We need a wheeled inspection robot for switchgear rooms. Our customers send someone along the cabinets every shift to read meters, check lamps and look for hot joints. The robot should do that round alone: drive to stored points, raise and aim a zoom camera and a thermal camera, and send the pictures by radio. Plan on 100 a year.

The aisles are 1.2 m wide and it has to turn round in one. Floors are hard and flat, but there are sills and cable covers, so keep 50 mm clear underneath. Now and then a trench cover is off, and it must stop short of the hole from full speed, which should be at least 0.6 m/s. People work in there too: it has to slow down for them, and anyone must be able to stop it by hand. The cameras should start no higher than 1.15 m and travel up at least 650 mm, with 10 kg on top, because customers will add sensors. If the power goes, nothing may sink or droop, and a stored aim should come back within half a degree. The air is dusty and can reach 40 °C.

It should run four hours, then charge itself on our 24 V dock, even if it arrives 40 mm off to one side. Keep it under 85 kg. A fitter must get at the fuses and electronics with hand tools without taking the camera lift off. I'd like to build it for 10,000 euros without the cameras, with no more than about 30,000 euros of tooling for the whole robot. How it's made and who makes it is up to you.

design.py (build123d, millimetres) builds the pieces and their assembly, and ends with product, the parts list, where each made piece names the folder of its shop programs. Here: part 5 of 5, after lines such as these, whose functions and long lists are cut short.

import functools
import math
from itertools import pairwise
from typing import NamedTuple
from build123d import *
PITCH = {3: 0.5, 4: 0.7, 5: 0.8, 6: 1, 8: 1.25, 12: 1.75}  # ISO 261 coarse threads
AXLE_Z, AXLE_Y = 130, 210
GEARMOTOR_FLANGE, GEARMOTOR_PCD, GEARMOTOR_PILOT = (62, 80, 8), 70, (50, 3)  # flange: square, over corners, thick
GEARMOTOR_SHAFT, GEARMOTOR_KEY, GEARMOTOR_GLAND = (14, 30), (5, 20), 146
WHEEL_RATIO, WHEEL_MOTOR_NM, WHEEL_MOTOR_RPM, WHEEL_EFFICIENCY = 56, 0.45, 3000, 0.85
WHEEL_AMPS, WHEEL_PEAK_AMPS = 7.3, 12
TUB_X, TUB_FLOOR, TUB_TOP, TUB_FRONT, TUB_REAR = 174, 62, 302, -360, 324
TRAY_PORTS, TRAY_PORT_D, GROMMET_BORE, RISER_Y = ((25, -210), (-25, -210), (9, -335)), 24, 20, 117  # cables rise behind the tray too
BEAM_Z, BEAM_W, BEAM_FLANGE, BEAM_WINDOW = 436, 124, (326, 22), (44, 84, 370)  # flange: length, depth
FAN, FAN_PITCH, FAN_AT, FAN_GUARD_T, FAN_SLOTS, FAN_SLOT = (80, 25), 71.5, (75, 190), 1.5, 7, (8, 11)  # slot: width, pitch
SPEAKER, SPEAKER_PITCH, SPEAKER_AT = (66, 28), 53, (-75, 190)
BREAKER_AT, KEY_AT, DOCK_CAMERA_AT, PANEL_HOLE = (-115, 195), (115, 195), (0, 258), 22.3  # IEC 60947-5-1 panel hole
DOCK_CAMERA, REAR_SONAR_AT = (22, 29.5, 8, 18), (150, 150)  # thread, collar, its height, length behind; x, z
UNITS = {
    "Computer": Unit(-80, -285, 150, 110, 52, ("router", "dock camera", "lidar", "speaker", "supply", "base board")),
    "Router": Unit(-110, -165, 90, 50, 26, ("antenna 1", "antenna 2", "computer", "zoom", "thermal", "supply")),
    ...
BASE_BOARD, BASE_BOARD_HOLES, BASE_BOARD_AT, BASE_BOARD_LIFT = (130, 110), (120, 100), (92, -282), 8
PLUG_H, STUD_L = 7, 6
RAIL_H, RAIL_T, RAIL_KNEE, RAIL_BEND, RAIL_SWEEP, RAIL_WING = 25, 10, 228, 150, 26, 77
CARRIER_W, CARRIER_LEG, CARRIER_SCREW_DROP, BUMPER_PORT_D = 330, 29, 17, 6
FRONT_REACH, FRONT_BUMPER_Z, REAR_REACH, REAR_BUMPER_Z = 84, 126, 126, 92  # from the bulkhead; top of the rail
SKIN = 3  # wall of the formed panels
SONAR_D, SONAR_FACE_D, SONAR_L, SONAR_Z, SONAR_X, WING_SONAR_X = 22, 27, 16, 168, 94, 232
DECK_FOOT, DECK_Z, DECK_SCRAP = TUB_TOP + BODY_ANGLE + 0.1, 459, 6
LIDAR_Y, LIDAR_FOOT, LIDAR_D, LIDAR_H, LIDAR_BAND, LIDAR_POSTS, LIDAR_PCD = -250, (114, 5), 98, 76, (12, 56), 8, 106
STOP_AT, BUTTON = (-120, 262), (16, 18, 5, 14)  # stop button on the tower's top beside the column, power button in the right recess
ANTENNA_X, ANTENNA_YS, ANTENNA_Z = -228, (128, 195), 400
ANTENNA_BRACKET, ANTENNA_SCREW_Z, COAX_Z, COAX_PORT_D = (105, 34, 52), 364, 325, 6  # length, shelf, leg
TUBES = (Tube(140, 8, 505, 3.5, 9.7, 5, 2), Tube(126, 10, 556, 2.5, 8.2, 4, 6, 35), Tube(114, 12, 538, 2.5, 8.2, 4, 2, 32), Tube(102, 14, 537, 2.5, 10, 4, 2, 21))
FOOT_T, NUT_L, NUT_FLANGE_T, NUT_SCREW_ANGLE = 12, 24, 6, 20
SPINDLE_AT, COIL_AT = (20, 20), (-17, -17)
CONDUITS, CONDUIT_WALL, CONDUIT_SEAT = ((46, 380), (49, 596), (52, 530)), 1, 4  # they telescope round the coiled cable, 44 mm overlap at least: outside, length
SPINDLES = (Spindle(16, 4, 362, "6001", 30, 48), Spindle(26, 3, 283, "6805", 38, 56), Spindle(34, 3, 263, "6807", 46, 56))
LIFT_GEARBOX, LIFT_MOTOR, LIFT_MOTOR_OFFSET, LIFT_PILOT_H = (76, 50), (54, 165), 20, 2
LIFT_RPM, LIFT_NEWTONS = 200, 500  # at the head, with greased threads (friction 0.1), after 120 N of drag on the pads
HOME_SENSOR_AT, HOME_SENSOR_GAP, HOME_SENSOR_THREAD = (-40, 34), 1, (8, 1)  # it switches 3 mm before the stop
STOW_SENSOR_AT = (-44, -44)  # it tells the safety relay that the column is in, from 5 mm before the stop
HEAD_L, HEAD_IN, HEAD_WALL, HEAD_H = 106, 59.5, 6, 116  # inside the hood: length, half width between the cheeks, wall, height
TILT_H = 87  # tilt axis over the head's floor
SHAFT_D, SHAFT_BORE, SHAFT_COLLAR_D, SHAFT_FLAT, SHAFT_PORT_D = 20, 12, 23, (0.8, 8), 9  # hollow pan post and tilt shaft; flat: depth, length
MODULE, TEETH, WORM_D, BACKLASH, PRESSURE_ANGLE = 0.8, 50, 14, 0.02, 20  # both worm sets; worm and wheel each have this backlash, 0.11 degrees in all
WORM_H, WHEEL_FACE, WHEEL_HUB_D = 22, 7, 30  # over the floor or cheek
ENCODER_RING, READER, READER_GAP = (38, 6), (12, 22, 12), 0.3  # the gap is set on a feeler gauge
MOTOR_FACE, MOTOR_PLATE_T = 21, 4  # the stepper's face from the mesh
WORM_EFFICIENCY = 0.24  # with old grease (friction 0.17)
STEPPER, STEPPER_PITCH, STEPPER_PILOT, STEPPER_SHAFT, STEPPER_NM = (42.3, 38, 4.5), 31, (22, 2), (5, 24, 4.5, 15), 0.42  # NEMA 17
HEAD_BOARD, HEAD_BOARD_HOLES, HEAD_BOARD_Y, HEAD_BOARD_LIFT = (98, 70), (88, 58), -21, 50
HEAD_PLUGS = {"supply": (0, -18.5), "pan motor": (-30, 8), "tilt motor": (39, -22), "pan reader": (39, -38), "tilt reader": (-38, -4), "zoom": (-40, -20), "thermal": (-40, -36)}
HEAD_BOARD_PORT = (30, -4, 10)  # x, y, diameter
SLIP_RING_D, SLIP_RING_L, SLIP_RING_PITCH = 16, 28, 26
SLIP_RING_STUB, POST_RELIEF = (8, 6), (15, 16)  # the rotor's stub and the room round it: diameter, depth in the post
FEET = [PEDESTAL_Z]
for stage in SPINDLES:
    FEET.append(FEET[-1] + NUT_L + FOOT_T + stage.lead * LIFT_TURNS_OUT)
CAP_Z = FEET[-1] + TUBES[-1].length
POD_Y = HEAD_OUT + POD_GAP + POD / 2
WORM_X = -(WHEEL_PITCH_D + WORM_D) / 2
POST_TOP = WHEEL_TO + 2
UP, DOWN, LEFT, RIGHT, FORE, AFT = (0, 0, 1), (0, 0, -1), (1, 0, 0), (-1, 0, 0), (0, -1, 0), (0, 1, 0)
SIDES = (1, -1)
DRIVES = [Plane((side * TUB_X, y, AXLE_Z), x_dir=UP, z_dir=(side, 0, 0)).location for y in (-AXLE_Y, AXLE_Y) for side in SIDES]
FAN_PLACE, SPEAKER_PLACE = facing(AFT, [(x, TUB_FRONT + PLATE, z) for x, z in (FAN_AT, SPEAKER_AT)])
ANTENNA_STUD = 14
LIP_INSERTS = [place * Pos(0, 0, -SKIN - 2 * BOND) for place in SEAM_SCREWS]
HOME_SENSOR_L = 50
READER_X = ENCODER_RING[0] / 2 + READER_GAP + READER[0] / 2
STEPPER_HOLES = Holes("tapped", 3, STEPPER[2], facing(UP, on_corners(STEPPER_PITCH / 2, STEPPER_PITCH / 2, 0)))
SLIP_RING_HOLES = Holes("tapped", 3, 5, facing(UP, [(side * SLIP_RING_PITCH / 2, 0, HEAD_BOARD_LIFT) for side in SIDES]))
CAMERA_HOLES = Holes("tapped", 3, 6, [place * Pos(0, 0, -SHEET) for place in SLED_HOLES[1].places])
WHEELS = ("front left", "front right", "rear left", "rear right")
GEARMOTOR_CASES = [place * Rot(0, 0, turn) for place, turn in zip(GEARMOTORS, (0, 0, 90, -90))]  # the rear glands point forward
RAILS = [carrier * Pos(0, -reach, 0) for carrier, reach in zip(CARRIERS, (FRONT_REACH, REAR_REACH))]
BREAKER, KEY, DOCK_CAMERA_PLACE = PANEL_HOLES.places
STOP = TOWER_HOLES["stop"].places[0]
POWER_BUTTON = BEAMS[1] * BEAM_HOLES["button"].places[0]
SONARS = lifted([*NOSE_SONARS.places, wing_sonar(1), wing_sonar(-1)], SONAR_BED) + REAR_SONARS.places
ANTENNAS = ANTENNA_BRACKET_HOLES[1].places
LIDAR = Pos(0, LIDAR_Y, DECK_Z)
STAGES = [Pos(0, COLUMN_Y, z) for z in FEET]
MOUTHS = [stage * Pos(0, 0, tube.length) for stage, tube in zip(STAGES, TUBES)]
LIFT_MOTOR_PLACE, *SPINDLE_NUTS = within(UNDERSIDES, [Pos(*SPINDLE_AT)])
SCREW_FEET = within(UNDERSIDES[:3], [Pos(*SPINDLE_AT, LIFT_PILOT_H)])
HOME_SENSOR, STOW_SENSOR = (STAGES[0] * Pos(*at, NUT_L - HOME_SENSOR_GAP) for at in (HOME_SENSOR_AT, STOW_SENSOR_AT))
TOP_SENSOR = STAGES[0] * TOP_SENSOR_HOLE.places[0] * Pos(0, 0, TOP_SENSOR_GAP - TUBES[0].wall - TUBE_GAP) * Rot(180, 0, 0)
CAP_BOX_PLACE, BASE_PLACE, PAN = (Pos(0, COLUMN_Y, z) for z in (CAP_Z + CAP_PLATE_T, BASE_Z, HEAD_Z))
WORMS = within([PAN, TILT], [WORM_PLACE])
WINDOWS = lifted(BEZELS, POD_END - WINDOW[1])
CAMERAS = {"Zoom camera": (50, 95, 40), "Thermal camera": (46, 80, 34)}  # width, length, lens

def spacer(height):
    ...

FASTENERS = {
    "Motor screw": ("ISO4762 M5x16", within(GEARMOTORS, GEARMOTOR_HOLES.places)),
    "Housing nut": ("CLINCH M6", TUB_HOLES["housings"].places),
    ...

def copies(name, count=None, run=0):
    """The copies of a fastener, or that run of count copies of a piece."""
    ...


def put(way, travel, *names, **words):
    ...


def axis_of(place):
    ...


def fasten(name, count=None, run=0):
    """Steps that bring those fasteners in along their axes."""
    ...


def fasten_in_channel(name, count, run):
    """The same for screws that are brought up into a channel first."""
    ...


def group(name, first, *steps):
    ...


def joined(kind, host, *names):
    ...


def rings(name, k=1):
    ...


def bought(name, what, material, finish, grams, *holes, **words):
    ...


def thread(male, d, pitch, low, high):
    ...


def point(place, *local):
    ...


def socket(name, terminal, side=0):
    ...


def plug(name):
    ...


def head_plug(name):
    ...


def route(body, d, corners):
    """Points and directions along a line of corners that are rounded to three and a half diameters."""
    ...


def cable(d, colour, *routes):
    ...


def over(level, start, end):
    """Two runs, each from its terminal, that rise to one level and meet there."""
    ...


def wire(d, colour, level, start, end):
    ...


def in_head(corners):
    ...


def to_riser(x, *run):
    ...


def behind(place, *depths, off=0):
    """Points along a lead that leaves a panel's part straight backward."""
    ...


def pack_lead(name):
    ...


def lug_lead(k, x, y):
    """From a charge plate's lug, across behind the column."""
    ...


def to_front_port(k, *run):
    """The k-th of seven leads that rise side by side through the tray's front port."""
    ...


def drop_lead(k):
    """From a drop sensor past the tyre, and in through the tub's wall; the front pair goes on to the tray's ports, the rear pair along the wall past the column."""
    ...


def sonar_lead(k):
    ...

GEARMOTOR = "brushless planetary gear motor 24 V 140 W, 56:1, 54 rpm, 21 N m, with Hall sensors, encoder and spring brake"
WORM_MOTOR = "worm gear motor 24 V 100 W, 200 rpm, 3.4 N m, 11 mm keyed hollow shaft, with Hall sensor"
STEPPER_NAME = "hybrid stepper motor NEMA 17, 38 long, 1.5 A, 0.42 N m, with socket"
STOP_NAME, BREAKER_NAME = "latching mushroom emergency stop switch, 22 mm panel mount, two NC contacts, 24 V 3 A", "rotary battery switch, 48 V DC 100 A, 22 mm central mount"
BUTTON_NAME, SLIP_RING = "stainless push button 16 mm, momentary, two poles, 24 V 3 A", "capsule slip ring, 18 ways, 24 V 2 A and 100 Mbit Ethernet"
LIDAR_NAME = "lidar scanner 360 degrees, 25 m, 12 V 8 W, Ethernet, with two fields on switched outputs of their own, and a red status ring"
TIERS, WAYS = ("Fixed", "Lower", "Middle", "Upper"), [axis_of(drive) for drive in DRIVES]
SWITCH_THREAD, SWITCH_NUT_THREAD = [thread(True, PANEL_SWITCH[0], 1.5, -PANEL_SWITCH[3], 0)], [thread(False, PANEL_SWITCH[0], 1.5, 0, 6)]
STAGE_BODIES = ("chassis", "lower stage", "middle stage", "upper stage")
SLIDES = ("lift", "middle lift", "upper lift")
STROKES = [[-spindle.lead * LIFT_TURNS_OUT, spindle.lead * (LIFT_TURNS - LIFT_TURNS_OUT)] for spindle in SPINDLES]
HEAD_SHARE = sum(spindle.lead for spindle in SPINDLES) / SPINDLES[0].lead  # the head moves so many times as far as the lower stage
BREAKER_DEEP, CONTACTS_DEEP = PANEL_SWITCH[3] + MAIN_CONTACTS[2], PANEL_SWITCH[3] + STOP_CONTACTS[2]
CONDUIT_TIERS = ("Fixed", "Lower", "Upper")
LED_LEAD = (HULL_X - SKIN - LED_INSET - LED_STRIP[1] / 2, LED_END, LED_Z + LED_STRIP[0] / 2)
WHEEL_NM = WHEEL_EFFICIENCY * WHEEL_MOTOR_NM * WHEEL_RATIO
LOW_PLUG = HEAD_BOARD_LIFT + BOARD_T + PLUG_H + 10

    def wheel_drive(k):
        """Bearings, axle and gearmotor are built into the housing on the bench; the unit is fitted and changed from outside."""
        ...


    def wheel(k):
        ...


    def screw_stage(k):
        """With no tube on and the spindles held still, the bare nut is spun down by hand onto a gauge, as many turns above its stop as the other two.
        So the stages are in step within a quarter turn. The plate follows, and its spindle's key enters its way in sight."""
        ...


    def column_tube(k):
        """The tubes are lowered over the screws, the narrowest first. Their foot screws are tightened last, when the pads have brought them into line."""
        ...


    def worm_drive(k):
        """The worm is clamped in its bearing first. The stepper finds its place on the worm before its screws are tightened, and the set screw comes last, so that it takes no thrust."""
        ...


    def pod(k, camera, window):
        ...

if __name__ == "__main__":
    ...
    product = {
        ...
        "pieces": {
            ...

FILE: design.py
            **bought("Fuse block", "fuse and relay block 32 V 100 A, with two buses, a return bar, eight blade fuses and a 20 A off-delay relay with two trigger inputs", "PA6", "black plastic", 280),
            **bought("Safety relay", "configurable two-channel safety relay 24 V (18 to 36), with two 8k2 edge inputs, contactor feedback, reset, speed and ramp monitoring", "PA6", "yellow plastic", 280),
            **bought("Safety input module", "input module for the safety relay 24 V (18 to 36), eight switch inputs, two 5 V pulse inputs, RS-485", "PA6", "yellow plastic", 70),
            **bought("Lift driver", "DC motor driver 24 V 10 A, with soft start, separate logic supply, Hall, torque-off and two limit switch inputs, RS-485", "aluminium", "dark grey paint", 150),
            **bought("Wheel driver", "two-channel brushless motor driver 24 V 2 x 15 A, with soft start, brake chopper, encoder inputs and outputs, torque-off, brake outputs and their release input, RS-485", "aluminium", "dark grey paint", 430),
            **bought("Safety edge", "self-adhesive rubber safety edge 25 x 14, 640 long, 8k2 contact strip", "rubber EPDM", "black rubber", 205),
            **bought("Gearmotor case", GEARMOTOR, "steel", "dark grey paint", 2150),
            **bought("Gearmotor shaft", GEARMOTOR, "steel", "bright steel", 72),
            **bought("Axle circlip", "external circlip DIN 471 for a 20 mm shaft", "spring steel", "blackened steel", 1.3),
            **bought("Housing circlip", "internal circlip DIN 472 for a 47 mm bore", "spring steel", "blackened steel", 6.5),
            **bought("Axle seal", "radial lip seal DIN 3760, 20 x 35 x 7", "rubber NBR", "black rubber", 9),
            **bought("Wheel key", "feather key DIN 6885, 6 x 6 x 20", "steel C45", "bright steel", 5.3),
            **bought("Tyre", "puncture-proof tyre 260 x 70, cellular polyurethane rubber, press-on", "rubber", "black rubber", 1300),
            **bought("LED strip", "self-adhesive COB LED tape without dots, white, 12 V 7 W, 8 wide, 520 long", "PET", "white plastic", 12),
            **bought("Antenna", "fibreglass rod antenna 2.4 and 5 GHz, M12 bulkhead stud", "fibreglass", "#9a9da2 plastic", 130, threads=[thread(True, 12, PITCH[12], -ANTENNA_STUD, 0)]),
            **bought("Ultrasonic sensor", "ultrasonic range sensor 5 V 30 mA, 22 mm panel mount", "ABS", "black plastic", 12),
            **bought("Lidar housing", LIDAR_NAME, "aluminium", "black paint", 600),
            **bought("Lidar window", LIDAR_NAME, "PC", "#d0202a plastic", 230),
            **bought("Stop button", STOP_NAME, "PA6", "red plastic", 28, threads=SWITCH_THREAD),
            **bought("Stop button nut", STOP_NAME, "PA6", "grey plastic", 4, threads=SWITCH_NUT_THREAD),
            **bought("Stop button contacts", STOP_NAME, "PA6", "grey plastic", 28),
            **bought("Power button", BUTTON_NAME, "stainless steel", "blackened steel", 14, threads=[thread(True, BUTTON[0], 1, -BUTTON[3], 0)]),
            **bought("Power button nut", BUTTON_NAME, "brass", "nickel", 4, threads=[thread(False, BUTTON[0], 1, 0, 3)]),
            **bought("Lift motor case", WORM_MOTOR, "zinc", "dark grey paint", 1500),
            **bought("Lift motor output", WORM_MOTOR, "steel", "bright steel", 42),
            **{name: piece for end, reach in (("Home", "4 mm"), ("Top", "flush, 3 mm")) for name, piece in
               bought(f"{end} sensor", f"inductive limit switch M8 x 1, 24 V (10 to 36), {reach} on all metals", "brass", "nickel", 18, threads=[thread(True, *HOME_SENSOR_THREAD, -HOME_SENSOR_L, 0)]).items()},
            **bought("Stow sensor", "inductive proximity sensor M8 x 1, 24 V (10 to 36), 6 mm on all metals, two opposite outputs", "brass", "nickel", 18, threads=[thread(True, *HOME_SENSOR_THREAD, -HOME_SENSOR_L, 0)]),
            **bought("Pad rubber", "self-adhesive rubber disc 10 x 3, 40 Shore A", "rubber EPDM", "black rubber", 0.3),
            **{name: piece for tier, (d, length) in zip(CONDUIT_TIERS, CONDUITS) for name, piece in
               bought(f"{tier} conduit", f"rigid PVC tube {d} x 1, cut to length, ends rounded", "PVC", "grey plastic", round(0.0044 * (d - 1) * length)).items()},
            "Cable gland": {"bought": "GLAND M12"},
            "Lip insert": {"bought": "INSERT M3x4"},
            **{f"{name} washer": {"bought": "ISO7089 M4"} for name in ("Bracket", "Tray", "Beam")},
            "Pedestal washer": {"bought": "ISO7089 M6"},
            **bought("Lift motor key", "feather key DIN 6885, 4 x 4 x 18", "steel C45", "bright steel", 2.2),
            **{name: piece for tier, d in zip(TIERS, (12, 25, 35)) for name, piece in bought(f"{tier} snap ring", f"flat snap ring for a {d} mm shaft", "spring steel", "blackened steel", round(0.043 * d, 1)).items()},
            **bought("Neck seal", "V-ring seal for an 80 mm shaft, 11 high free and 9 fitted, nbr", "rubber NBR", "black rubber", 15),
            **bought("Tolerance ring", "tolerance ring 20 x 22 x 10, slips at 6 N m", "spring steel", "bright steel", 1.6),
            **bought("Worm washer", "washer 4.3 x 10 x 1, hardened", "steel", "zinc steel", 0.5),
            **bought("Neck bush", "cable grommet bush for a 20 mm hole, bore 10", "PA6", "black plastic", 1.3),
            **bought("Port bush", "cable grommet bush for a 9 mm hole, bore 7", "PA6", "black plastic", 0.2),
            **bought("Tilt seal", "shaft sealing ring 20 x 26 x 4, nbr", "rubber NBR", "black rubber", 2),
            **bought("Encoder ring", "magnet ring 20 x 38 for an absolute encoder", "steel", "blackened steel", 29),
            **bought("Encoder reader", "absolute magnetic encoder read head 5 V 40 mA, 17 bit, SSI, for a gap of 0.1 to 0.6", "PBT-GF30", "black plastic", 6),
            **bought("Stepper case", STEPPER_NAME, "steel", "black paint", 273, STEPPER_HOLES),
            **bought("Stepper shaft", STEPPER_NAME, "steel", "bright steel", 7),
            **bought("Slip ring case", SLIP_RING, "PC", "black plastic", 14, SLIP_RING_HOLES),
            **bought("Slip ring stub", SLIP_RING, "PC", "black plastic", 6),
            **bought("Slip ring coupling", "silicone tube 7.8 x 12.3, 40 Shore A, cut to length", "silicone", "white rubber", 2),
            **bought("Vent plug", "breather plug 10 mm with membrane, for bonding", "PC", "black plastic", 1),
            **bought("Zoom camera", "network zoom camera module, 2 megapixels, 20 x, 12 V 5 W", "aluminium", "black paint", 290, CAMERA_HOLES),
            **bought("Thermal camera", "network thermal camera module 384 x 288, 8 to 14 um, 12 V 3 W", "aluminium", "black paint", 210, CAMERA_HOLES),
            **bought("Glass window", "coated glass window 50 x 3", "glass", "clear", 15),
            **bought("Germanium window", "coated germanium window 50 x 3", "germanium", "#30323c plastic", 31),
            **{f"{name} bearing {ring} ring": {"bought": what} for ring in ("inner", "outer")
               for name, what in (("Wheel", "BEARING 6204"), ("Head", "BEARING 6804"), ("Worm", "BEARING 688"), ("Fixed", "BEARING 6001"))},
            **{f"{name} bearing {ring} ring": {"bought": f"thin section bearing {what}", "material": "bearing steel", "finish": "bright steel", "grams": grams}
               for name, what, masses in (("Lower", "25 x 37 x 7, radial, 2.6 kN", (8, 14)), ("Middle", "35 x 47 x 7, radial, 3.3 kN", (11, 19))) for ring, grams in zip(("inner", "outer"), masses)},
            **{name: {"bought": what} for name, (what, _) in FASTENERS.items()},
            **{name: {"bought": spacer(h), "material": "brass", "finish": "brass", "grams": round(0.2 * h + 0.3, 1), "threads": [thread(True, 3, PITCH[3], -STUD_L, 0), thread(False, 3, PITCH[3], h - min(h - 1, 9), h)]}
               for name, h in (("Base board spacer", BASE_BOARD_LIFT), ("Lidar spacer", DECK_Z - SKIN - BEAM_Z), ("Head board spacer", HEAD_BOARD_LIFT))},
        },
        "bodies": {
            "chassis": ["Tub-1"],
            **{f"{name} wheel": [*[f"{piece}-{k + 1}" for piece in ("Axle", "Gearmotor shaft", "Axle circlip", "Wheel key", "Rim", "Tyre", "Spoke ring", "Axle screw")],
                                 *copies("Wheel bearing inner ring", 2, k), *copies("Spoke screw", 3, k)] for k, name in enumerate(WHEELS)},
            **{f"{tier.lower()} spindle": [f"{tier} spindle-1", f"{tier} bearing inner ring-1", f"{tier} snap ring-1", *([f"Slide key-{k}"] if k else ["Lift motor output-1", "Lift motor key-1"])] for k, tier in enumerate(TIERS[:3])},
            **{STAGE_BODIES[k]: [*[f"{TIERS[k]} {piece}-1" for piece in ("tube", "foot plate", "spindle nut")], *copies("Foot screw", 4, k - 1), *copies("Flange screw", 4, k - 1),
                                 *[copy for piece in ("Guide pad", "Spring pad", "Pad rubber") for copy in copies(piece, 8, k - 1)], *[f"{TIERS[k]} conduit-1"] * (TIERS[k] in CONDUIT_TIERS),
                                 *([f"{TIERS[k]} mouth ring-1", f"{TIERS[k]} bearing outer ring-1", *copies("Mouth screw", 4, k)] if k < 3 else
                                   ["Cap plate-1", "Cable gland-2", "Cap box-1", "Head base-1", "Neck seal-1", "Neck bush-1", "Pan post-1", "Worm wheel-1", "Tolerance ring-1", "Encoder ring-1", "Slip ring stub-1", "Slip ring coupling-1", *copies("Head bearing inner ring", 2),
                                    *copies("Cap plate screw"), *copies("Cap box screw"), *copies("Base screw"), *copies("Post screw")])] for k in (1, 2, 3)},
            "head": ["Head floor-1", "Pan hub-1", "Drive cheek-1", "Idle cheek-1", "Head hood-1", "Head cover-1", "Head board-1", "Slip ring case-1", *copies("Head bearing outer ring", 4), *copies("Bracket washer", 4),
                     *[copy for piece in ("Tilt seal", "Encoder reader", "Worm bracket", "Worm bearing outer ring", "Bearing keeper", "Stepper case") for copy in copies(piece, 2)],
                     *[copy for piece in ("Pan hub screw", "Cheek screw", "Hood screw", "Bracket screw", "Stepper screw", "Keeper screw", "Reader screw", "Head board spacer", "Head board screw") for copy in copies(piece)]],
            "pods": ["Tilt shaft-1", "Worm wheel-2", "Tolerance ring-2", "Encoder ring-2", "Zoom camera-1", "Thermal camera-1", "Glass window-1", "Germanium window-1", *copies("Head bearing inner ring", 2, 1), *copies("Hub set screw"),
                     *[copy for piece in ("Pod hub", "Pod tube", "Pod cap", "Pod bezel", "Vent plug", "Camera sled", "Port bush") for copy in copies(piece, 2)],
                     *[copy for piece in ("Pod hub screw", "Pod end screw", "Earth screw", "Sled screw", "Camera screw") for copy in copies(piece)]],
            **{f"{name} worm": [f"{piece}-{n}" for piece in ("Worm", "Stepper shaft", "Worm bearing inner ring", "Worm washer", "Worm end screw", "Worm set screw")] for n, name in ((1, "pan"), (2, "tilt"))},
        },
        "joins": [
            *joined("weld", "Tub-1", "Front bulkhead-1", "Rear bulkhead-1", *copies("Tray seat", 2), *copies("Pedestal seat", 2)),
            *joined("press", "Tub-1", *copies("Floor nut"), *copies("Housing nut"), *copies("Ledge nut", 4), *copies("Leg nut"), *copies("Arm nut")),
            *joined("press", "Battery hatch-1", *copies("Strap nut")),
            *joined("glue", "Battery strap-1", *copies("Foam pad", 2)),
            *joined("press", "Front bulkhead-1", *copies("Ledge nut", 2, 2), *copies("Wall nut", 2, 0), *copies("Carrier nut", 6, 0)),
            *joined("press", "Rear bulkhead-1", *copies("Ledge nut", 2, 3), *copies("Wall nut", 2, 1), *copies("Carrier nut", 6, 1)),
            *joined("press", "Front carrier-1", *copies("Rail nut", 2, 0)),
            *joined("press", "Rear carrier-1", *copies("Rail nut", 2, 1)),
            *[join for k in (0, 1) for join in (*joined("press", f"Tray seat-{k + 1}", *copies("Tray nut", 3, k)), *joined("press", f"Pedestal seat-{k + 1}", *copies("Pedestal nut", 2, k)))],
            *joined("press", "Deck beam-2", *copies("Deck nut")),
            *[[f"Safety edge-{n}", f"Bumper rail-{n}", "glue"] for n in (1, 2)],
            *[[f"{end} lead sleeve-1", f"{end} carrier-1", "glue"] for end in ("Front", "Rear")],
            *joined("snap", "Tray-1", *copies("Grommet", 3)),
            ["Grommet-4", "Front bulkhead-1", "snap"],
            ["Beam grommet-1", "Deck beam-1", "snap"],
            *[join for k in range(4) for join in (*joined("press", f"Axle-{k + 1}", *copies("Wheel bearing inner ring", 2, k)), [f"Tyre-{k + 1}", f"Rim-{k + 1}", "press"],
                                                  [f"Axle circlip-{k + 1}", f"Axle-{k + 1}", "snap"], [f"Housing circlip-{k + 1}", f"Bearing housing-{k + 1}", "snap"],
                                                  *joined("press", f"Bearing housing-{k + 1}", *copies("Wheel bearing outer ring", 2, k), f"Axle seal-{k + 1}"))],
            *[join for k, panel in enumerate(("Left panel-1", "Right panel-1"))
              for join in joined("glue", panel, f"Tail strap-{k + 1}", f"Rear fender-{k + 1}", f"Side recess-{k + 1}", f"Ultrasonic sensor-{k + 3}", *copies("Body bracket", 2, k))],
            *joined("glue", "Nose-1", *copies("Nose block", 2), *copies("Ultrasonic sensor", 2)),
            *joined("glue", "Tail panel-1", *copies("Body bracket", 2, 2), *copies("Tail strap", 2)),
            *[join for hand in ("Left", "Right") for join in joined("glue", f"{hand} light carrier-1", "Light bar-1", "LED strip-1")],
            *[join for hand in ("Left", "Right") for piece in ("nose strap", "seam filler") for join in joined("glue", f"{hand} {piece}-1", "Nose-1", f"{hand} panel-1")],
            *joined("glue", "Rear bulkhead-1", *copies("Ultrasonic sensor", 2, 2)),
            *joined("snap", "Tub-1", *copies("Lead grommet", 4)),
            ["Fan filter-1", "Front bulkhead-1", "glue"],
            *joined("glue", "Tower-1", "Column collar-1", "Deck lip-1"),
            *joined("press", "Deck lip-1", *copies("Lip insert", 3)),
            *[join for k in (1, 2, 3) for join in (*joined("press", f"{TIERS[k]} tube-1", *copies("Guide pad", 8, k - 1)), *joined("glue", f"{TIERS[k]} tube-1", *copies("Pad rubber", 8, k - 1)))],
            *[[f"{tier} conduit-1", plate, "glue"] for tier, plate in zip(CONDUIT_TIERS, ("Pedestal-1", "Lower foot plate-1", "Upper foot plate-1"))],
            *[[f"{tier} snap ring-1", f"{tier} spindle-1", "snap"] for tier in TIERS[:3]],
            *[[f"Slide key-{k}", f"{TIERS[k]} spindle-1", "press"] for k in (1, 2)],
            *[[f"{tier} bearing inner ring-1", f"{tier} spindle-1", "press"] for tier in TIERS[:3]],
            *[[f"{tier} bearing outer ring-1", seat, "press"] for tier, seat in zip(TIERS, ("Pedestal-1", "Lower foot plate-1", "Middle foot plate-1"))],
            ["Neck seal-1", "Head base-1", "press"],
            ["Neck bush-1", "Head base-1", "glue"],
            *joined("press", "Pan post-1", *copies("Head bearing inner ring", 2)),
            ["Encoder ring-1", "Pan post-1", "glue"],
            *joined("press", "Slip ring coupling-1", "Pan post-1", "Slip ring stub-1"),
            *joined("press", "Pan hub-1", *copies("Head bearing outer ring", 2)),
            *joined("press", "Tilt shaft-1", *copies("Head bearing inner ring", 2, 1)),
            *joined("glue", "Tilt shaft-1", "Encoder ring-2", *copies("Port bush", 2)),
            *[join for n, shaft in ((1, "Pan post-1"), (2, "Tilt shaft-1")) for join in joined("press", f"Tolerance ring-{n}", shaft, f"Worm wheel-{n}")],
            *joined("press", "Drive cheek-1", "Head bearing outer ring-3", "Tilt seal-1"),
            *joined("press", "Idle cheek-1", "Head bearing outer ring-4", "Tilt seal-2"),
            *[[f"{a}-{n}", f"{b}-{n}", "press"] for n in (1, 2) for a, b in (("Worm bearing inner ring", "Worm"), ("Worm bearing outer ring", "Worm bracket"))],
            *[[f"Vent plug-{n}", f"Pod tube-{n}", "glue"] for n in (1, 2)],
            ["Glass window-1", "Pod bezel-1", "glue"],
            ["Germanium window-1", "Pod bezel-2", "glue"],
        ],
        # The fan's rotor, the lidar's mirror and the switches' buttons move inside their units, and are drawn fixed
        "joints": [
            *[{"name": f"{name} wheel", "type": "hinge", "on": "chassis", "moves": f"{name} wheel", "at": list(drive.position), "axis": list(LEFT)} for name, drive in zip(WHEELS, DRIVES)],
            *[{"name": SLIDES[k], "type": "slide", "on": STAGE_BODIES[k], "moves": STAGE_BODIES[k + 1], "at": list(STAGES[k + 1].position), "axis": list(UP), "range": STROKES[k]} for k in range(3)],
            *[{"name": f"{tier.lower()} spindle", "type": "hinge", "on": STAGE_BODIES[k], "moves": f"{tier.lower()} spindle", "at": list(SCREW_FEET[k].position), "axis": list(DOWN)} for k, tier in enumerate(TIERS[:3])],
            {"name": "pan", "type": "hinge", "on": "upper stage", "moves": "head", "at": list(PAN.position), "axis": list(UP), "range": [-180, 180]},
            {"name": "tilt", "type": "hinge", "on": "head", "moves": "pods", "at": list(point(PAN, 0, 0, TILT_H)), "axis": list(AFT), "range": [-90, 90]},
            *[{"name": f"{name} worm", "type": "hinge", "on": "head", "moves": f"{name} worm", "at": list(place.position), "axis": list(axis_of(place))} for name, place in zip(("pan", "tilt"), WORMS)],
        ],
        "stops": [stop for k, floor in enumerate(("Pedestal-1", "Lower foot plate-1", "Middle foot plate-1")) for stop in (
            {"joint": SLIDES[k], "at": STROKES[k][0], "between": [f"{TIERS[k + 1]} spindle nut-1", floor]},
            {"joint": SLIDES[k], "at": STROKES[k][1], "between": [f"Guide pad-{8 * k + 2}", f"{TIERS[k]} mouth ring-1"]})],
        "couples": [
            {"follows": "fixed spindle", "drive": "lift", "ratio": 360 / SPINDLES[0].lead, "between": ["Fixed spindle-1", "Lower spindle nut-1"]},
            *[couple for k in (1, 2) for couple in (
                {"follows": f"{TIERS[k].lower()} spindle", "drive": f"{TIERS[k - 1].lower()} spindle", "ratio": 1, "between": [f"Slide key-{k}", f"{TIERS[k - 1]} spindle-1"]},
                {"follows": SLIDES[k], "drive": f"{TIERS[k].lower()} spindle", "ratio": SPINDLES[k].lead / 360, "between": [f"{TIERS[k + 1]} spindle nut-1", f"{TIERS[k]} spindle-1"]})],
            {"follows": "pan worm", "drive": "pan", "ratio": TEETH, "between": ["Worm-1", "Worm wheel-1"]},
            {"follows": "tilt worm", "drive": "tilt", "ratio": TEETH, "between": ["Worm-2", "Worm wheel-2"]},
        ],
        "rolls": {"along": list(FORE), "wheels": [[f"{name} wheel", f"Tyre-{k + 1}"] for k, name in enumerate(WHEELS)]},
        "drives": [
            *[{"joint": f"{name} wheel", "by": [f"Gearmotor case-{k + 1}", f"Gearmotor shaft-{k + 1}"], "rated": round(WHEEL_NM), "peak": round(WHEEL_NM * WHEEL_PEAK_AMPS / WHEEL_AMPS),
               "speed": round(6 * WHEEL_MOTOR_RPM / WHEEL_RATIO), "brake": True} for k, name in enumerate(WHEELS)],
            {"joint": "lift", "by": ["Lift motor case-1", "Lift motor output-1"], "rated": round(LIFT_NEWTONS * HEAD_SHARE), "peak": round(1.5 * LIFT_NEWTONS * HEAD_SHARE), "speed": round(LIFT_RPM * SPINDLES[0].lead / 60, 1)},
            *[{"joint": name, "by": [f"Stepper case-{n}", f"Stepper shaft-{n}"], "rated": 3, "peak": round(WORM_EFFICIENCY * STEPPER_NM * TEETH, 1), "speed": speed} for n, name, speed in ((1, "pan", 60), (2, "tilt", 40))],
        ],
        "tools": [{"on": "Zoom camera-1", "at": list(WINDOWS[0].position), "payload_kg": 0.5}],
        "carries": [{"on": ["Cap box-1"], "newtons": 100}],
        # Rails: 24 V (29.2 V at the end of a charge) from the battery's 80 A fuse, through its connector and the 100 A main switch, to the fuse block, in single cores of 16 mm2.
        #   Drive bus, through both contactors in series: 30 A and 4 mm2 to each wheel driver, 15 A and 1.5 mm2 to the lift driver. All peaks together: 4 x 12 + 10 + 6 = 64 A.
        #   Control bus, through the fuse block's relay: 10 A and 1 mm2 to the converter (12 V: 5 A for computer and lidar, 2 A for the router); 3 A to the safety relay;
        #   5 A to the base board, and from there 2 A for the head and 2 A for its steppers. Always live: 5 A to the key switch, 1 A to the fuse block's relay.
        #   Each board makes 5 V 0.5 A and a regulated 12 V 1 A (from 15 to 42 V): 0.75 A for light bar and fan in the base, 0.67 A for both cameras in the head.
        # Power button, momentary: one pole triggers the control bus's relay, which drops a minute after its last trigger, and the base board's "hold" output then keeps it triggered.
        #   The other pole tells the base board. On a second press, or at 24.0 V (a tenth of the charge), the board has the computer shut down and lets "hold" go, which cuts every load.
        # Wheel motors, with Hall sensors, encoders and brakes: one hybrid cable each to the wheel driver of their side, 7.3 A rated, 12 A peak. The drivers' choppers hold the rail under 31 V.
        # Lift motor with its Hall sensor, home sensor and top sensor: lift driver, 10 A peak. Its logic is fed from the safety relay's supply, and keeps the count through a stop.
        #   The three drivers, the input module and the head share an RS-485 bus from the base board.
        # Safety relay: the stop button and each safety edge have an input of their own. It takes the drivers' torque off and drops both contactors, whose mirror contacts it reads back;
        #   the brakes fall in. Another contact cuts the steppers' supply, and the worms hold the aim. Cameras and computer stay on. With one edge pressed it then allows creeping away from that edge.
        #   Its input module takes the four drop sensors, the stow sensor, the lidar's outer field and the base board's two sonar zones, which pulse only while they are clear.
        #   It watches the wheels' encoders: 0.73 m/s only ahead, with the stow sensor on and both fields clear for lidar and sonars alike; 0.3 m/s with the stow sensor off; 0.1 m/s astern.
        #   Outer field, 1.5 m before the bumper: the drivers ramp down to 0.1 m/s at 0.5 m/s2, which takes 0.60 m with one 0.1 s scan, and the relay watches the ramp.
        #   Inner field, 0.8 m: above 0.1 m/s the brakes fall in and stop it within 0.18 m (0.15 s of delay, friction 0.4); it goes on by itself when the field has been clear for 2 s.
        #   So the edges meet things at 0.1 m/s, with 0.4 J, and the robot stands after 7 of their 14 mm.
        #   A drop sensor that loses the floor, or its lead, lets the brakes fall in: from 0.73 m/s that takes 112 of the 168 mm to the tyre. It may then creep away from that end.
        #   With the column right out it takes 3.3 m/s2 to lift the front wheels, or 2.2 m/s2 with 10 kg of added sensors; the drivers ramp every start and ordinary stop at 0.5 m/s2.
        # Key switch: "reset" rearms the safety relay; "release" drops the contactors and lifts the four brakes, by a third core to the wheel drivers, so that the robot can be pushed.
        #   The robot shuts itself down with a tenth of its charge left, which is kept for this; a flat pack takes 24 V at the charge plates.
        # Base board: six ultrasonic sensors, fired in turn, light bar, fan and the two signal plates. The two power plates go to the battery's charge lead, 10 A.
        # Computer: lidar, dock camera, which steers by a mark on the dock, speaker, base board and router. Router: both antennas and, through both boards, the coiled cable and the slip ring, both cameras.
        # Head board: two DRV8825 drivers for the steppers, 1.5 A a phase; two encoder readers; the cameras' supply and Ethernet.
        # On each board, plugs of one series and pin count have one pin-out.
        # But for the 8 mm cores and the plates' leads, each line is a cable of several cores, its return among them.
        # The column's is a coil of 70 turns, 42 mm across, in the conduits between its two glands, and is drawn along the coil's axis
        "cables": [
            wire(8, "red", 318, pack_lead("pack +"), socket("Battery connector", "pack +")),
            wire(8, "black", 318, pack_lead("pack -"), socket("Battery connector", "pack -")),
            wire(7, "red", 314, pack_lead("pack charge"), socket("Battery connector", "pack charge")),
            wire(8, "red", 310, socket("Battery connector", "switch"), behind(BREAKER, BREAKER_DEEP, 120, off=-12)),
            wire(8, "red", 334, behind(BREAKER, BREAKER_DEEP, 120, off=12), socket("Fuse block", "supply")),
            wire(8, "black", 318, socket("Battery connector", "return"), socket("Fuse block", "return")),
            wire(8, "red", 342, socket("Fuse block", "to contactors"), socket("Contactor", "in", 0)),
            wire(8, "red", 342, socket("Contactor", "out", 0), socket("Contactor", "in", 1)),
            wire(8, "red", 342, socket("Contactor", "out", 1), socket("Fuse block", "from contactors")),
            wire(10, "red", 330, socket("Fuse block", "left driver"), socket("Wheel driver", "supply", 0)),

            wire(10, "red", 350, socket("Fuse block", "right driver"), socket("Wheel driver", "supply", 1)),
            wire(7, "red", 334, socket("Fuse block", "lift driver"), socket("Lift driver", "supply")),
            wire(6, "red", 334, socket("Fuse block", "converter"), socket("Converter", "supply")),
            wire(5, "red", 306, socket("Fuse block", "base board"), plug("supply")),
            wire(5, "red", 326, socket("Fuse block", "safety relay"), socket("Safety relay", "supply")),
            wire(4, "red", 298, lug_lead(0, -80, 298), socket("Battery connector", "charge +")),
            wire(4, "black", 326, lug_lead(3, -76, 290), socket("Battery connector", "charge -")),
            wire(2, "blue", 290, lug_lead(1, 86, 298), plug("dock")),
            wire(2, "blue", 310, lug_lead(2, 82, 290), plug("dock")),
            *[wire(7, "black", 338, point(GEARMOTOR_CASES[k], GEARMOTOR_FLANGE[0] / 2 + 2, 0, -GEARMOTOR_GLAND), socket("Wheel driver", "front motor", k)) for k in (0, 1)],
            *[wire(7, "black", 326, to_riser(side * 130, gland := point(GEARMOTOR_CASES[k + 2], GEARMOTOR_FLANGE[0] / 2 + 2, 0, -GEARMOTOR_GLAND), (gland[0], RISER_Y, AXLE_Z)), socket("Wheel driver", "rear motor", k))
              for k, side in enumerate(SIDES)],
            wire(6, "black", 306, to_riser(115, point(LIFT_MOTOR_PLACE, LIFT_MOTOR_OFFSET + 20, 9 - LIFT_MOTOR[1], -29), point(LIFT_MOTOR_PLACE, 95, 9 - LIFT_MOTOR[1], -29)), socket("Lift driver", "motor")),
            wire(3, "grey", 294, to_riser(-30, *behind(HOME_SENSOR, HOME_SENSOR_L, HOME_SENSOR_L + 20)), socket("Lift driver", "home")),
            wire(3, "grey", 314, [*behind(TOP_SENSOR, HOME_SENSOR_L, HOME_SENSOR_L + 15), (100, RISER_Y + 10, BEAM_Z)], socket("Lift driver", "top")),
            wire(4, "yellow", 342, to_riser(-5, point(RAILS[1], 0, -RAIL_T, -CARRIER_SCREW_DROP), (0, TUB_REAR - 30, REAR_BUMPER_Z - CARRIER_SCREW_DROP)), socket("Safety relay", "rear edge")),
            wire(4, "yellow", 350, [edge := point(RAILS[0], 0, -RAIL_T, -CARRIER_SCREW_DROP), (0, TRAY_PORTS[2][1], edge[2]), (*TRAY_PORTS[2], 160)], socket("Safety relay", "front edge")),
            wire(5, "yellow", 342, behind(STOP, CONTACTS_DEEP), socket("Safety relay", "stop")),
            wire(4, "yellow", 322, behind(KEY, CONTACTS_DEEP, 100, off=-6), socket("Safety relay", "key")),
            wire(5, "red", 314, behind(KEY, CONTACTS_DEEP, 100, off=6), socket("Fuse block", "key")),
            *[wire(4, "yellow", 330, socket("Safety relay", f"contactor {k + 1}"), socket("Contactor", "coil", k)) for k in (0, 1)],
            *[wire(5, "yellow", 346, socket("Safety relay", f"{hand} driver"), socket("Wheel driver", "safety", k)) for k, hand in enumerate(("left", "right"))],
            wire(4, "yellow", 322, socket("Safety relay", "lift driver"), socket("Lift driver", "safety")),
            wire(4, "yellow", 322, socket("Safety relay", "base board"), plug("relay")),
            wire(3, "yellow", 350, behind(LIDAR, SKIN, off=2), socket("Safety relay", "inner field")),
            wire(3, "yellow", 356, behind(LIDAR, SKIN, off=6), socket("Safety input module", "outer field")),
            wire(4, "yellow", 334, socket("Safety relay", "inputs"), socket("Safety input module", "relay")),
            wire(3, "yellow", 298, to_riser(STOW_SENSOR_AT[0] + 5, *behind(STOW_SENSOR, HOME_SENSOR_L, HOME_SENSOR_L + 14)), socket("Safety input module", "stow")),
            wire(3, "yellow", 362, plug("zones"), socket("Safety input module", "sonar zones")),
            wire(3, "violet", 310, socket("Wheel driver", "bus out", 1), socket("Safety input module", "bus")),
            wire(3, "red", 318, plug("hold"), socket("Fuse block", "hold")),
            wire(5, "orange", 330, socket("Converter", "computer"), socket("Computer", "supply")),
            wire(4, "orange", 330, socket("Converter", "router"), socket("Router", "supply")),
            wire(3, "violet", 302, plug("drives"), socket("Wheel driver", "bus in", 0)),
            wire(3, "violet", 302, socket("Wheel driver", "bus out", 0), socket("Lift driver", "bus in")),
            wire(3, "violet", 302, socket("Lift driver", "bus out"), socket("Wheel driver", "bus in", 1)),
            wire(3, "grey", 322, plug("computer"), socket("Computer", "base board")),
            wire(5, "blue", 326, socket("Computer", "router"), socket("Router", "computer")),
            wire(5, "blue", 334, behind(LIDAR, SKIN, off=-3), socket("Computer", "lidar")),
            wire(4, "blue", 354, [*(lead := behind(DOCK_CAMERA_PLACE, DOCK_CAMERA[3], 40)), (-100, *lead[1][1:])], socket("Computer", "dock camera")),
            wire(3, "grey", 358, behind(POWER_BUTTON, BUTTON[3], off=-3), plug("button")),
            wire(3, "red", 298, behind(POWER_BUTTON, BUTTON[3], off=3), socket("Fuse block", "button")),
            *[wire(3, "black", 298 + 4 * k, [point(antenna, 0, 0, -ANTENNA_STUD), (ANTENNA_X, y, COAX_Z), (-160 - 6 * k, y, COAX_Z)], socket("Router", f"antenna {k + 1}"))
              for k, (antenna, y) in enumerate(zip(ANTENNAS, ANTENNA_YS))],
            *[wire(3, "grey", 330 + 4 * k, sonar_lead(k), plug(f"sonar {k + 1}")) for k in range(4)],
            *[wire(3, "grey", 362, behind(SONARS[k], SONAR_L, SONAR_L + 12), plug(f"sonar {k + 1}")) for k in (4, 5)],
            *[wire(3, "yellow", 366, drop_lead(k), socket("Safety input module", f"drop {k + 1}")) for k in range(4)],
            wire(3, "red", 290, to_front_port(5, point(FAN_PLACE, 0, 0, FAN[1] + FAN_GUARD_T), point(FAN_PLACE, 0, 0, FAN[1] + 28)), plug("fan")),
            wire(3, "black", 330, to_front_port(6, point(SPEAKER_PLACE, 0, 0, SPEAKER[1]), point(SPEAKER_PLACE, 0, 0, SPEAKER[1] + 15)), socket("Computer", "speaker")),
            wire(2, "white", 345, [LED_LEAD, (LED_LEAD[0], LIDAR_Y, LED_LEAD[2])], [plug("light"), (*plug("light")[:2], 320), (plug("light")[0], LIDAR_Y, 320)]),
            *[wire(4, "blue", 370 + 5 * k, socket("Router", name), point(Pos(plug("network")), 8 * k - 4, 0, 0)) for k, name in enumerate(("zoom", "thermal"))],
            {"d": 6, "finish": "black rubber", "through": [
                *route("chassis", 6, over(350, plug("column"), to_riser(COIL_AT[0], point(STAGES[0], *COIL_AT, 4), point(STAGES[0], *COIL_AT, -60)))),
                *[spot for k in (1, 2, 3) for spot in route(STAGE_BODIES[k], 6, [point(STAGES[k], *COIL_AT, -FOOT_T), point(STAGES[k], *COIL_AT, 0)])],
                *route("upper stage", 6, [point(MOUTHS[3], *COIL_AT, -50), point(CAP_BOX_PLACE, *COIL_AT, 6), point(BASE_PLACE, 0, 0, -6), point(PAN, 0, 0, POST_TOP - SLIP_RING_STUB[1])])]},
            *[cable(3, colour, ("head", in_head(over(level, start, end)))) for colour, level, start, end in (
                ("black", LOW_PLUG, (0, 0, POST_TOP + 1 + SLIP_RING_L), head_plug("supply")),
                ("red", LOW_PLUG, head_plug("pan motor"), (WORM_X, MOTOR_FACE + STEPPER[1] - 6, WORM_H + STEPPER[0] / 2 + 4)),
                ("red", LOW_PLUG + 3, head_plug("tilt motor"), [(-WORM_X, HEAD_IN - WORM_H - STEPPER[0] / 2 - 4, 32), (HEAD_BOARD_PORT[0] + 2, HEAD_BOARD_PORT[1], 32)]),
                ("grey", LOW_PLUG + 7, head_plug("pan reader"), [(READER_X + 2, -2, READER[2]), (HEAD_BOARD_PORT[0] - 2, HEAD_BOARD_PORT[1], 40)]))],
            cable(3, "grey", ("head", in_head([(-READER_X, HEAD_IN - READER[2], TILT_H), (*HEAD_PLUGS["tilt reader"], TILT_H), head_plug("tilt reader")]))),
            *[cable(3, "blue", ("head", in_head([head_plug(name), (*HEAD_PLUGS[name], TILT_H - 12)])),
                    ("pods", in_head([(-SHAFT_COLLAR_D / 2 - 3, y, TILT_H), (0, y, TILT_H), (0, side * (POD_Y - CAMERAS[camera][0] / 2), TILT_H)])))
              for name, camera, y, side in (("zoom", "Zoom camera", -20, -1), ("thermal", "Thermal camera", 0, 1))],
        ],
        "order": [
            {"put": ["Tub-1"]}, *fasten("Floor nut"), *fasten("Housing nut"), *fasten("Ledge nut", 4), *fasten("Leg nut"), *fasten("Arm nut"),
            *[step for name, nuts in (("Tray", 3), ("Pedestal", 2)) for k, way in enumerate((RIGHT, LEFT)) for step in (
                group(f"{name.lower()} seat {k + 1}", f"{name} seat-{k + 1}", *fasten(f"{name} nut", nuts, k)), put(way, 40, f"@{name.lower()} seat {k + 1}"))],
            group("front wall", "Front bulkhead-1", *fasten("Ledge nut", 2, 2), *fasten("Wall nut", 2, 0), *fasten("Carrier nut", 6, 0)), put(FORE, 40, "@front wall"),
            group("rear wall", "Rear bulkhead-1", *fasten("Ledge nut", 2, 3), *fasten("Wall nut", 2, 1), *fasten("Carrier nut", 6, 1)), put(AFT, 40, "@rear wall"),
            *[step for k, (name, way) in enumerate((("Front", FORE), ("Rear", AFT))) for step in (
                group(f"{name.lower()} carrier", f"{name} carrier-1", *fasten("Rail nut", 2, k)), put(way, 30, f"@{name.lower()} carrier"), fasten_in_channel("Carrier screw", 6, k))],
            put(AFT, 40, "Fan-1", "Speaker-1", "Grommet-4"), put(AFT, 20, "Fan guard-1"), put(AFT, 40, *copies("Fan screw")), *fasten("Speaker screw"), put(FORE, 40, "Fan filter-1"),
            put(AFT, 30, "Main switch-1", "Key switch-1", "Dock camera-1"), put(FORE, 30, "Main switch nut-1", "Key switch nut-1", "Dock camera nut-1"),
            *[{"put": [f"{name} switch contacts-1"], "path": [[0, -30, 0], [-x / 2, 0, 0], [0, 0, TUB_TOP]]} for name, (x, _) in (("Main", BREAKER_AT), ("Key", KEY_AT))],
            *[step for k in range(4) for step in (group(f"sensor arm {k + 1}", f"Sensor arm-{k + 1}", put(DOWN, 40, f"Drop sensor-{k + 1}"), *fasten("Drop sensor nut", 1, k)),
                                                  put(DOWN, 40, f"@sensor arm {k + 1}"), *fasten("Arm screw", 2, k), put(WAYS[k], 20, f"Lead grommet-{k + 1}"))],
            *[group(f"charge plate {k + 1}", f"Charge plate-{k + 1}", *fasten("Terminal screw", 1, k), put(FORE, 30, f"Ring lug-{k + 1}"), *fasten("Terminal nut", 1, k)) for k in range(4)],
            group("charge block", "Charge block-1", *[put(AFT, 30, f"@charge plate {k + 1}") for k in range(4)], *fasten("Charge plate screw")),
            put(AFT, 30, "@charge block"), *fasten("Charge block screw"),
            *[step for k in range(4) for step in wheel_drive(k)],
            group("column", "Pedestal-1", put(UP, 50, "Fixed spindle-1"), put(DOWN, 40, *rings("Fixed bearing")), put(DOWN, 40, "Fixed snap ring-1"), put(LEFT, 20, "Lift motor key-1"),
                  put(DOWN, 50, "Home sensor-1", "Stow sensor-1", "Cable gland-1"), *fasten("Sensor nut", 2, 0), put(UP, 30, "Fixed conduit-1"),
                  *[step for k in (1, 2, 3) for step in screw_stage(k)], *[step for k in (3, 2, 1) for step in column_tube(k)],
                  put(UP, CAP_Z - FEET[0] + 10, "Fixed tube-1"), *fasten("Column screw"), put(DOWN, 40, "Lift motor case-1", "Lift motor output-1"), *fasten("Lift motor screw"),
                  *[step for k in (2, 1, 0) for step in (put(UP, CAP_Z - FEET[k] - TUBES[k].length + 10, f"{TIERS[k]} mouth ring-1"), *fasten("Mouth screw", 4, k))],
                  put(LEFT, 30, "Top sensor-1"), put(LEFT, 60, "Sensor nut-3"), put(AFT, 20, "Tower bracket-1"), put(RIGHT, 20, "Tower bracket-2"), *fasten("Tower bracket screw")),
            put(UP, 150, "@column"), put(UP, 20, *copies("Pedestal washer", 4)), *fasten("Pedestal screw"),
            group("tray", "Tray-1", put(UP, 20, *copies("Grommet", 3)), put(UP, 30, *[copy for name, unit in UNITS.items() for copy in copies(name, len(unit.sides))]), *fasten("Unit screw"),
                  *fasten("Base board spacer"), put(UP, 30, "Base board-1"), *fasten("Base board screw")),
            put(UP, 100, "@tray"), put(UP, 20, *copies("Tray washer", 6)), *fasten("Tray screw"),
            group("lidar beam", "Deck beam-1", put(UP, 20, "Beam grommet-1"), *fasten("Lidar spacer"), *fasten("Lidar nut")),
            group("deck beam", "Deck beam-2", *fasten("Deck nut"), put(UP, 40, "Power button-1"), put(DOWN, 30, "Power button nut-1")),
            put(UP, 80, "@lidar beam"), put(UP, 80, "@deck beam"), put(UP, 20, *copies("Beam washer", 8)), *fasten("Beam screw"),
            group("left side", "Left panel-1", put(RIGHT, 90, "Rear fender-1"), put(UP, 40, "Side recess-1"), put(RIGHT, 30, *copies("Body bracket", 2, 0)), put(LEFT, 30, "Side fitting-1"), *fasten("Fitting screw", 3, 0)),
            group("right side", "Right panel-1", put(LEFT, 90, "Rear fender-2"), put(UP, 40, "Side recess-2"), put(LEFT, 30, *copies("Body bracket", 2, 1)),
                  put(RIGHT, 30, "Side fitting-2", "Antenna bracket-1"), *fasten("Fitting screw", 3, 1), *fasten("Fitting screw", 3, 2)),
            group("tail", "Tail panel-1", put(FORE, 30, *copies("Body bracket", 2, 2)), put(AFT, 20, *copies("Tail strap", 2))),
            # The body is bonded on a jig that has the tub's eight threads, each bracket and block centred on a pin; the seams take up the panels' tolerance.
            group("body", "Nose-1", put(AFT, 30, *copies("Nose block", 2), "Left nose strap-1", "Right nose strap-1"), put(LEFT, 50, "@left side"), put(RIGHT, 50, "@right side"), put(AFT, 50, "@tail"),
                  *[{"put": [f"{hand} seam filler-1"], "in_place": "poured"} for hand in ("Left", "Right")]),
            group("lamp", "Left light carrier-1", put(FORE, 120, "LED strip-1"), put(AFT, 120, "Right light carrier-1"), put(FORE, 120, "Light bar-1")),
            put(UP, 1300, "@body"), put(UP, 60, "@lamp"), put(UP, 20, *copies("Body washer", 8)), *fasten("Body screw"), put(UP, 70, *copies("Nose screw")),
            *[put(axis_of(place), 30, f"Ultrasonic sensor-{k + 1}") for k, place in enumerate(SONARS)],
            group("deck lip", "Deck lip-1", *[put(axis_of(place), 10, f"Lip insert-{k + 1}") for k, place in enumerate(LIP_INSERTS)]),
            group("tower", "Tower-1", put(DOWN, 20, "@deck lip"), put(UP, 30, "Stop button-1"), *[put(DOWN, 30, f"Stop button {part}-1") for part in ("nut", "contacts")]),
            put(UP, 1020, "@tower"), *fasten("Tower screw"), put(UP, 730, "Column collar-1"),
            put(UP, 30, "Lidar housing-1", "Lidar window-1"), *fasten("Lidar screw"),
            # For service the deck's seven screws come out, and it lifts off; this lays fuses, battery plug, drivers and boards open.
            put(UP, 220, "Deck-1"), *fasten("Deck screw"), *fasten("Seam screw"), put(UP, 40, "Deck handle-1"), *fasten("Handle screw"),
            put(UP, 30, *copies("Antenna", 2)), *fasten("Antenna nut"),
            group("cap", "Cap plate-1", put(DOWN, 20, "Cable gland-2")), put(UP, 30, "@cap"), *fasten("Cap plate screw"),
            worm_drive(0), worm_drive(1),
            # The lower pan bearing is pressed onto the bare post by its inner ring, then into the hub over a forked shim between the post's flange and its outer ring.
            # With the post on the anvil and the shim still in, a flat sleeve presses both rings of the upper bearing at once, so that no force passes through the balls.
            group("pan post", "Pan post-1", put(UP, 60, *rings("Head bearing", 1))),
            group("drive cheek", "Drive cheek-1", put(FORE, 20, *rings("Head bearing", 3)), put(AFT, 20, "Tilt seal-1"), put(FORE, 30, "Encoder reader-2"), *fasten("Reader screw", 2, 1)),
            group("idle cheek", "Idle cheek-1", put(AFT, 20, *rings("Head bearing", 4)), put(FORE, 20, "Tilt seal-2")),
            *[group(f"gear {n}", f"Worm wheel-{n}", put(way, 20, f"Tolerance ring-{n}")) for n, way in ((1, DOWN), (2, AFT))],
            group("tilt unit", "Tilt shaft-1", put(RIGHT, 20, *copies("Port bush", 2)), put(AFT, 60, "@gear 2"), put(AFT, 50, "Encoder ring-2"), put(AFT, 50, "@drive cheek"),
                  put(LEFT, 60, "@worm drive 2"), put(FORE, 20, *copies("Bracket washer", 2, 1)), *fasten("Bracket screw", 2, 1), put(FORE, 50, "@idle cheek")),
            group("neck", "Head base-1", put(UP, 20, "Neck seal-1"), put(DOWN, 20, "Neck bush-1")),
            group("head", "Head floor-1", put(UP, 30, "Encoder reader-1"), *fasten("Reader screw", 2, 0),
                  put(DOWN, 30, "Pan hub-1"), *fasten("Pan hub screw"), put(DOWN, 70, "@pan post"), put(UP, 40, *rings("Head bearing", 2)), put(UP, 50, "Encoder ring-1"),
                  put(UP, 40, "@gear 1"), put(RIGHT, 60, "@worm drive 1"), put(UP, 20, *copies("Bracket washer", 2, 0)), *fasten("Bracket screw", 2, 0),
                  put(UP, 40, "Slip ring coupling-1"), put(UP, 40, "Slip ring case-1", "Slip ring stub-1"), *fasten("Head board spacer"), put(UP, 30, "Head board-1"), *fasten("Head board screw"),
                  put(LEFT, 120, "@tilt unit"), *fasten("Cheek screw"), put(UP, 130, "Head hood-1"), put(RIGHT, 20, "Head cover-1"), *fasten("Hood screw"),
                  *pod(0, "Zoom camera-1", "Glass window-1"), *pod(1, "Thermal camera-1", "Germanium window-1"),
                  put(DOWN, 40, "@neck"), *fasten("Post screw"), put(DOWN, 30, "Cap box-1"), *fasten("Base screw")),
            put(UP, 30, "@head"), *fasten("Cap box screw"),
            group("strap", "Battery strap-1", put(DOWN, 20, *copies("Foam pad", 2))),
            group("battery", "Battery hatch-1", *fasten("Strap nut"), put(UP, 20, "Battery-1"), put(UP, 180, "@strap"), *fasten("Strap screw")),
            put(DOWN, 180, "@battery"), *fasten("Hatch screw"),
            *[step for k in range(4) for step in wheel(k)],
            *[step for k, way in enumerate((FORE, AFT)) for step in (put(way, 30, f"Bumper rail-{k + 1}"), *fasten("Rail screw", 2, k),
                                                                       put(way, 150, f"{('Front', 'Rear')[k]} lead sleeve-1"), put(way, 70, f"Safety edge-{k + 1}"))],
        ],
        "show": [
            {"move": {"roll": 500, "lift": STROKES[0][0]}, "seconds": 1.6},
            {"light": True, "seconds": 0.3},
            {"move": {"lift": STROKES[0][1], "pan": 90, "tilt": -30}, "seconds": 2},
            {"move": {"pan": -100, "tilt": 35}, "seconds": 1.5},
            {"move": {"roll": 0, "lift": 0, "pan": 0, "tilt": 0}, "seconds": 1.3},
        ],
        "spec": {"grams": 74000, "volts": 24},
    }
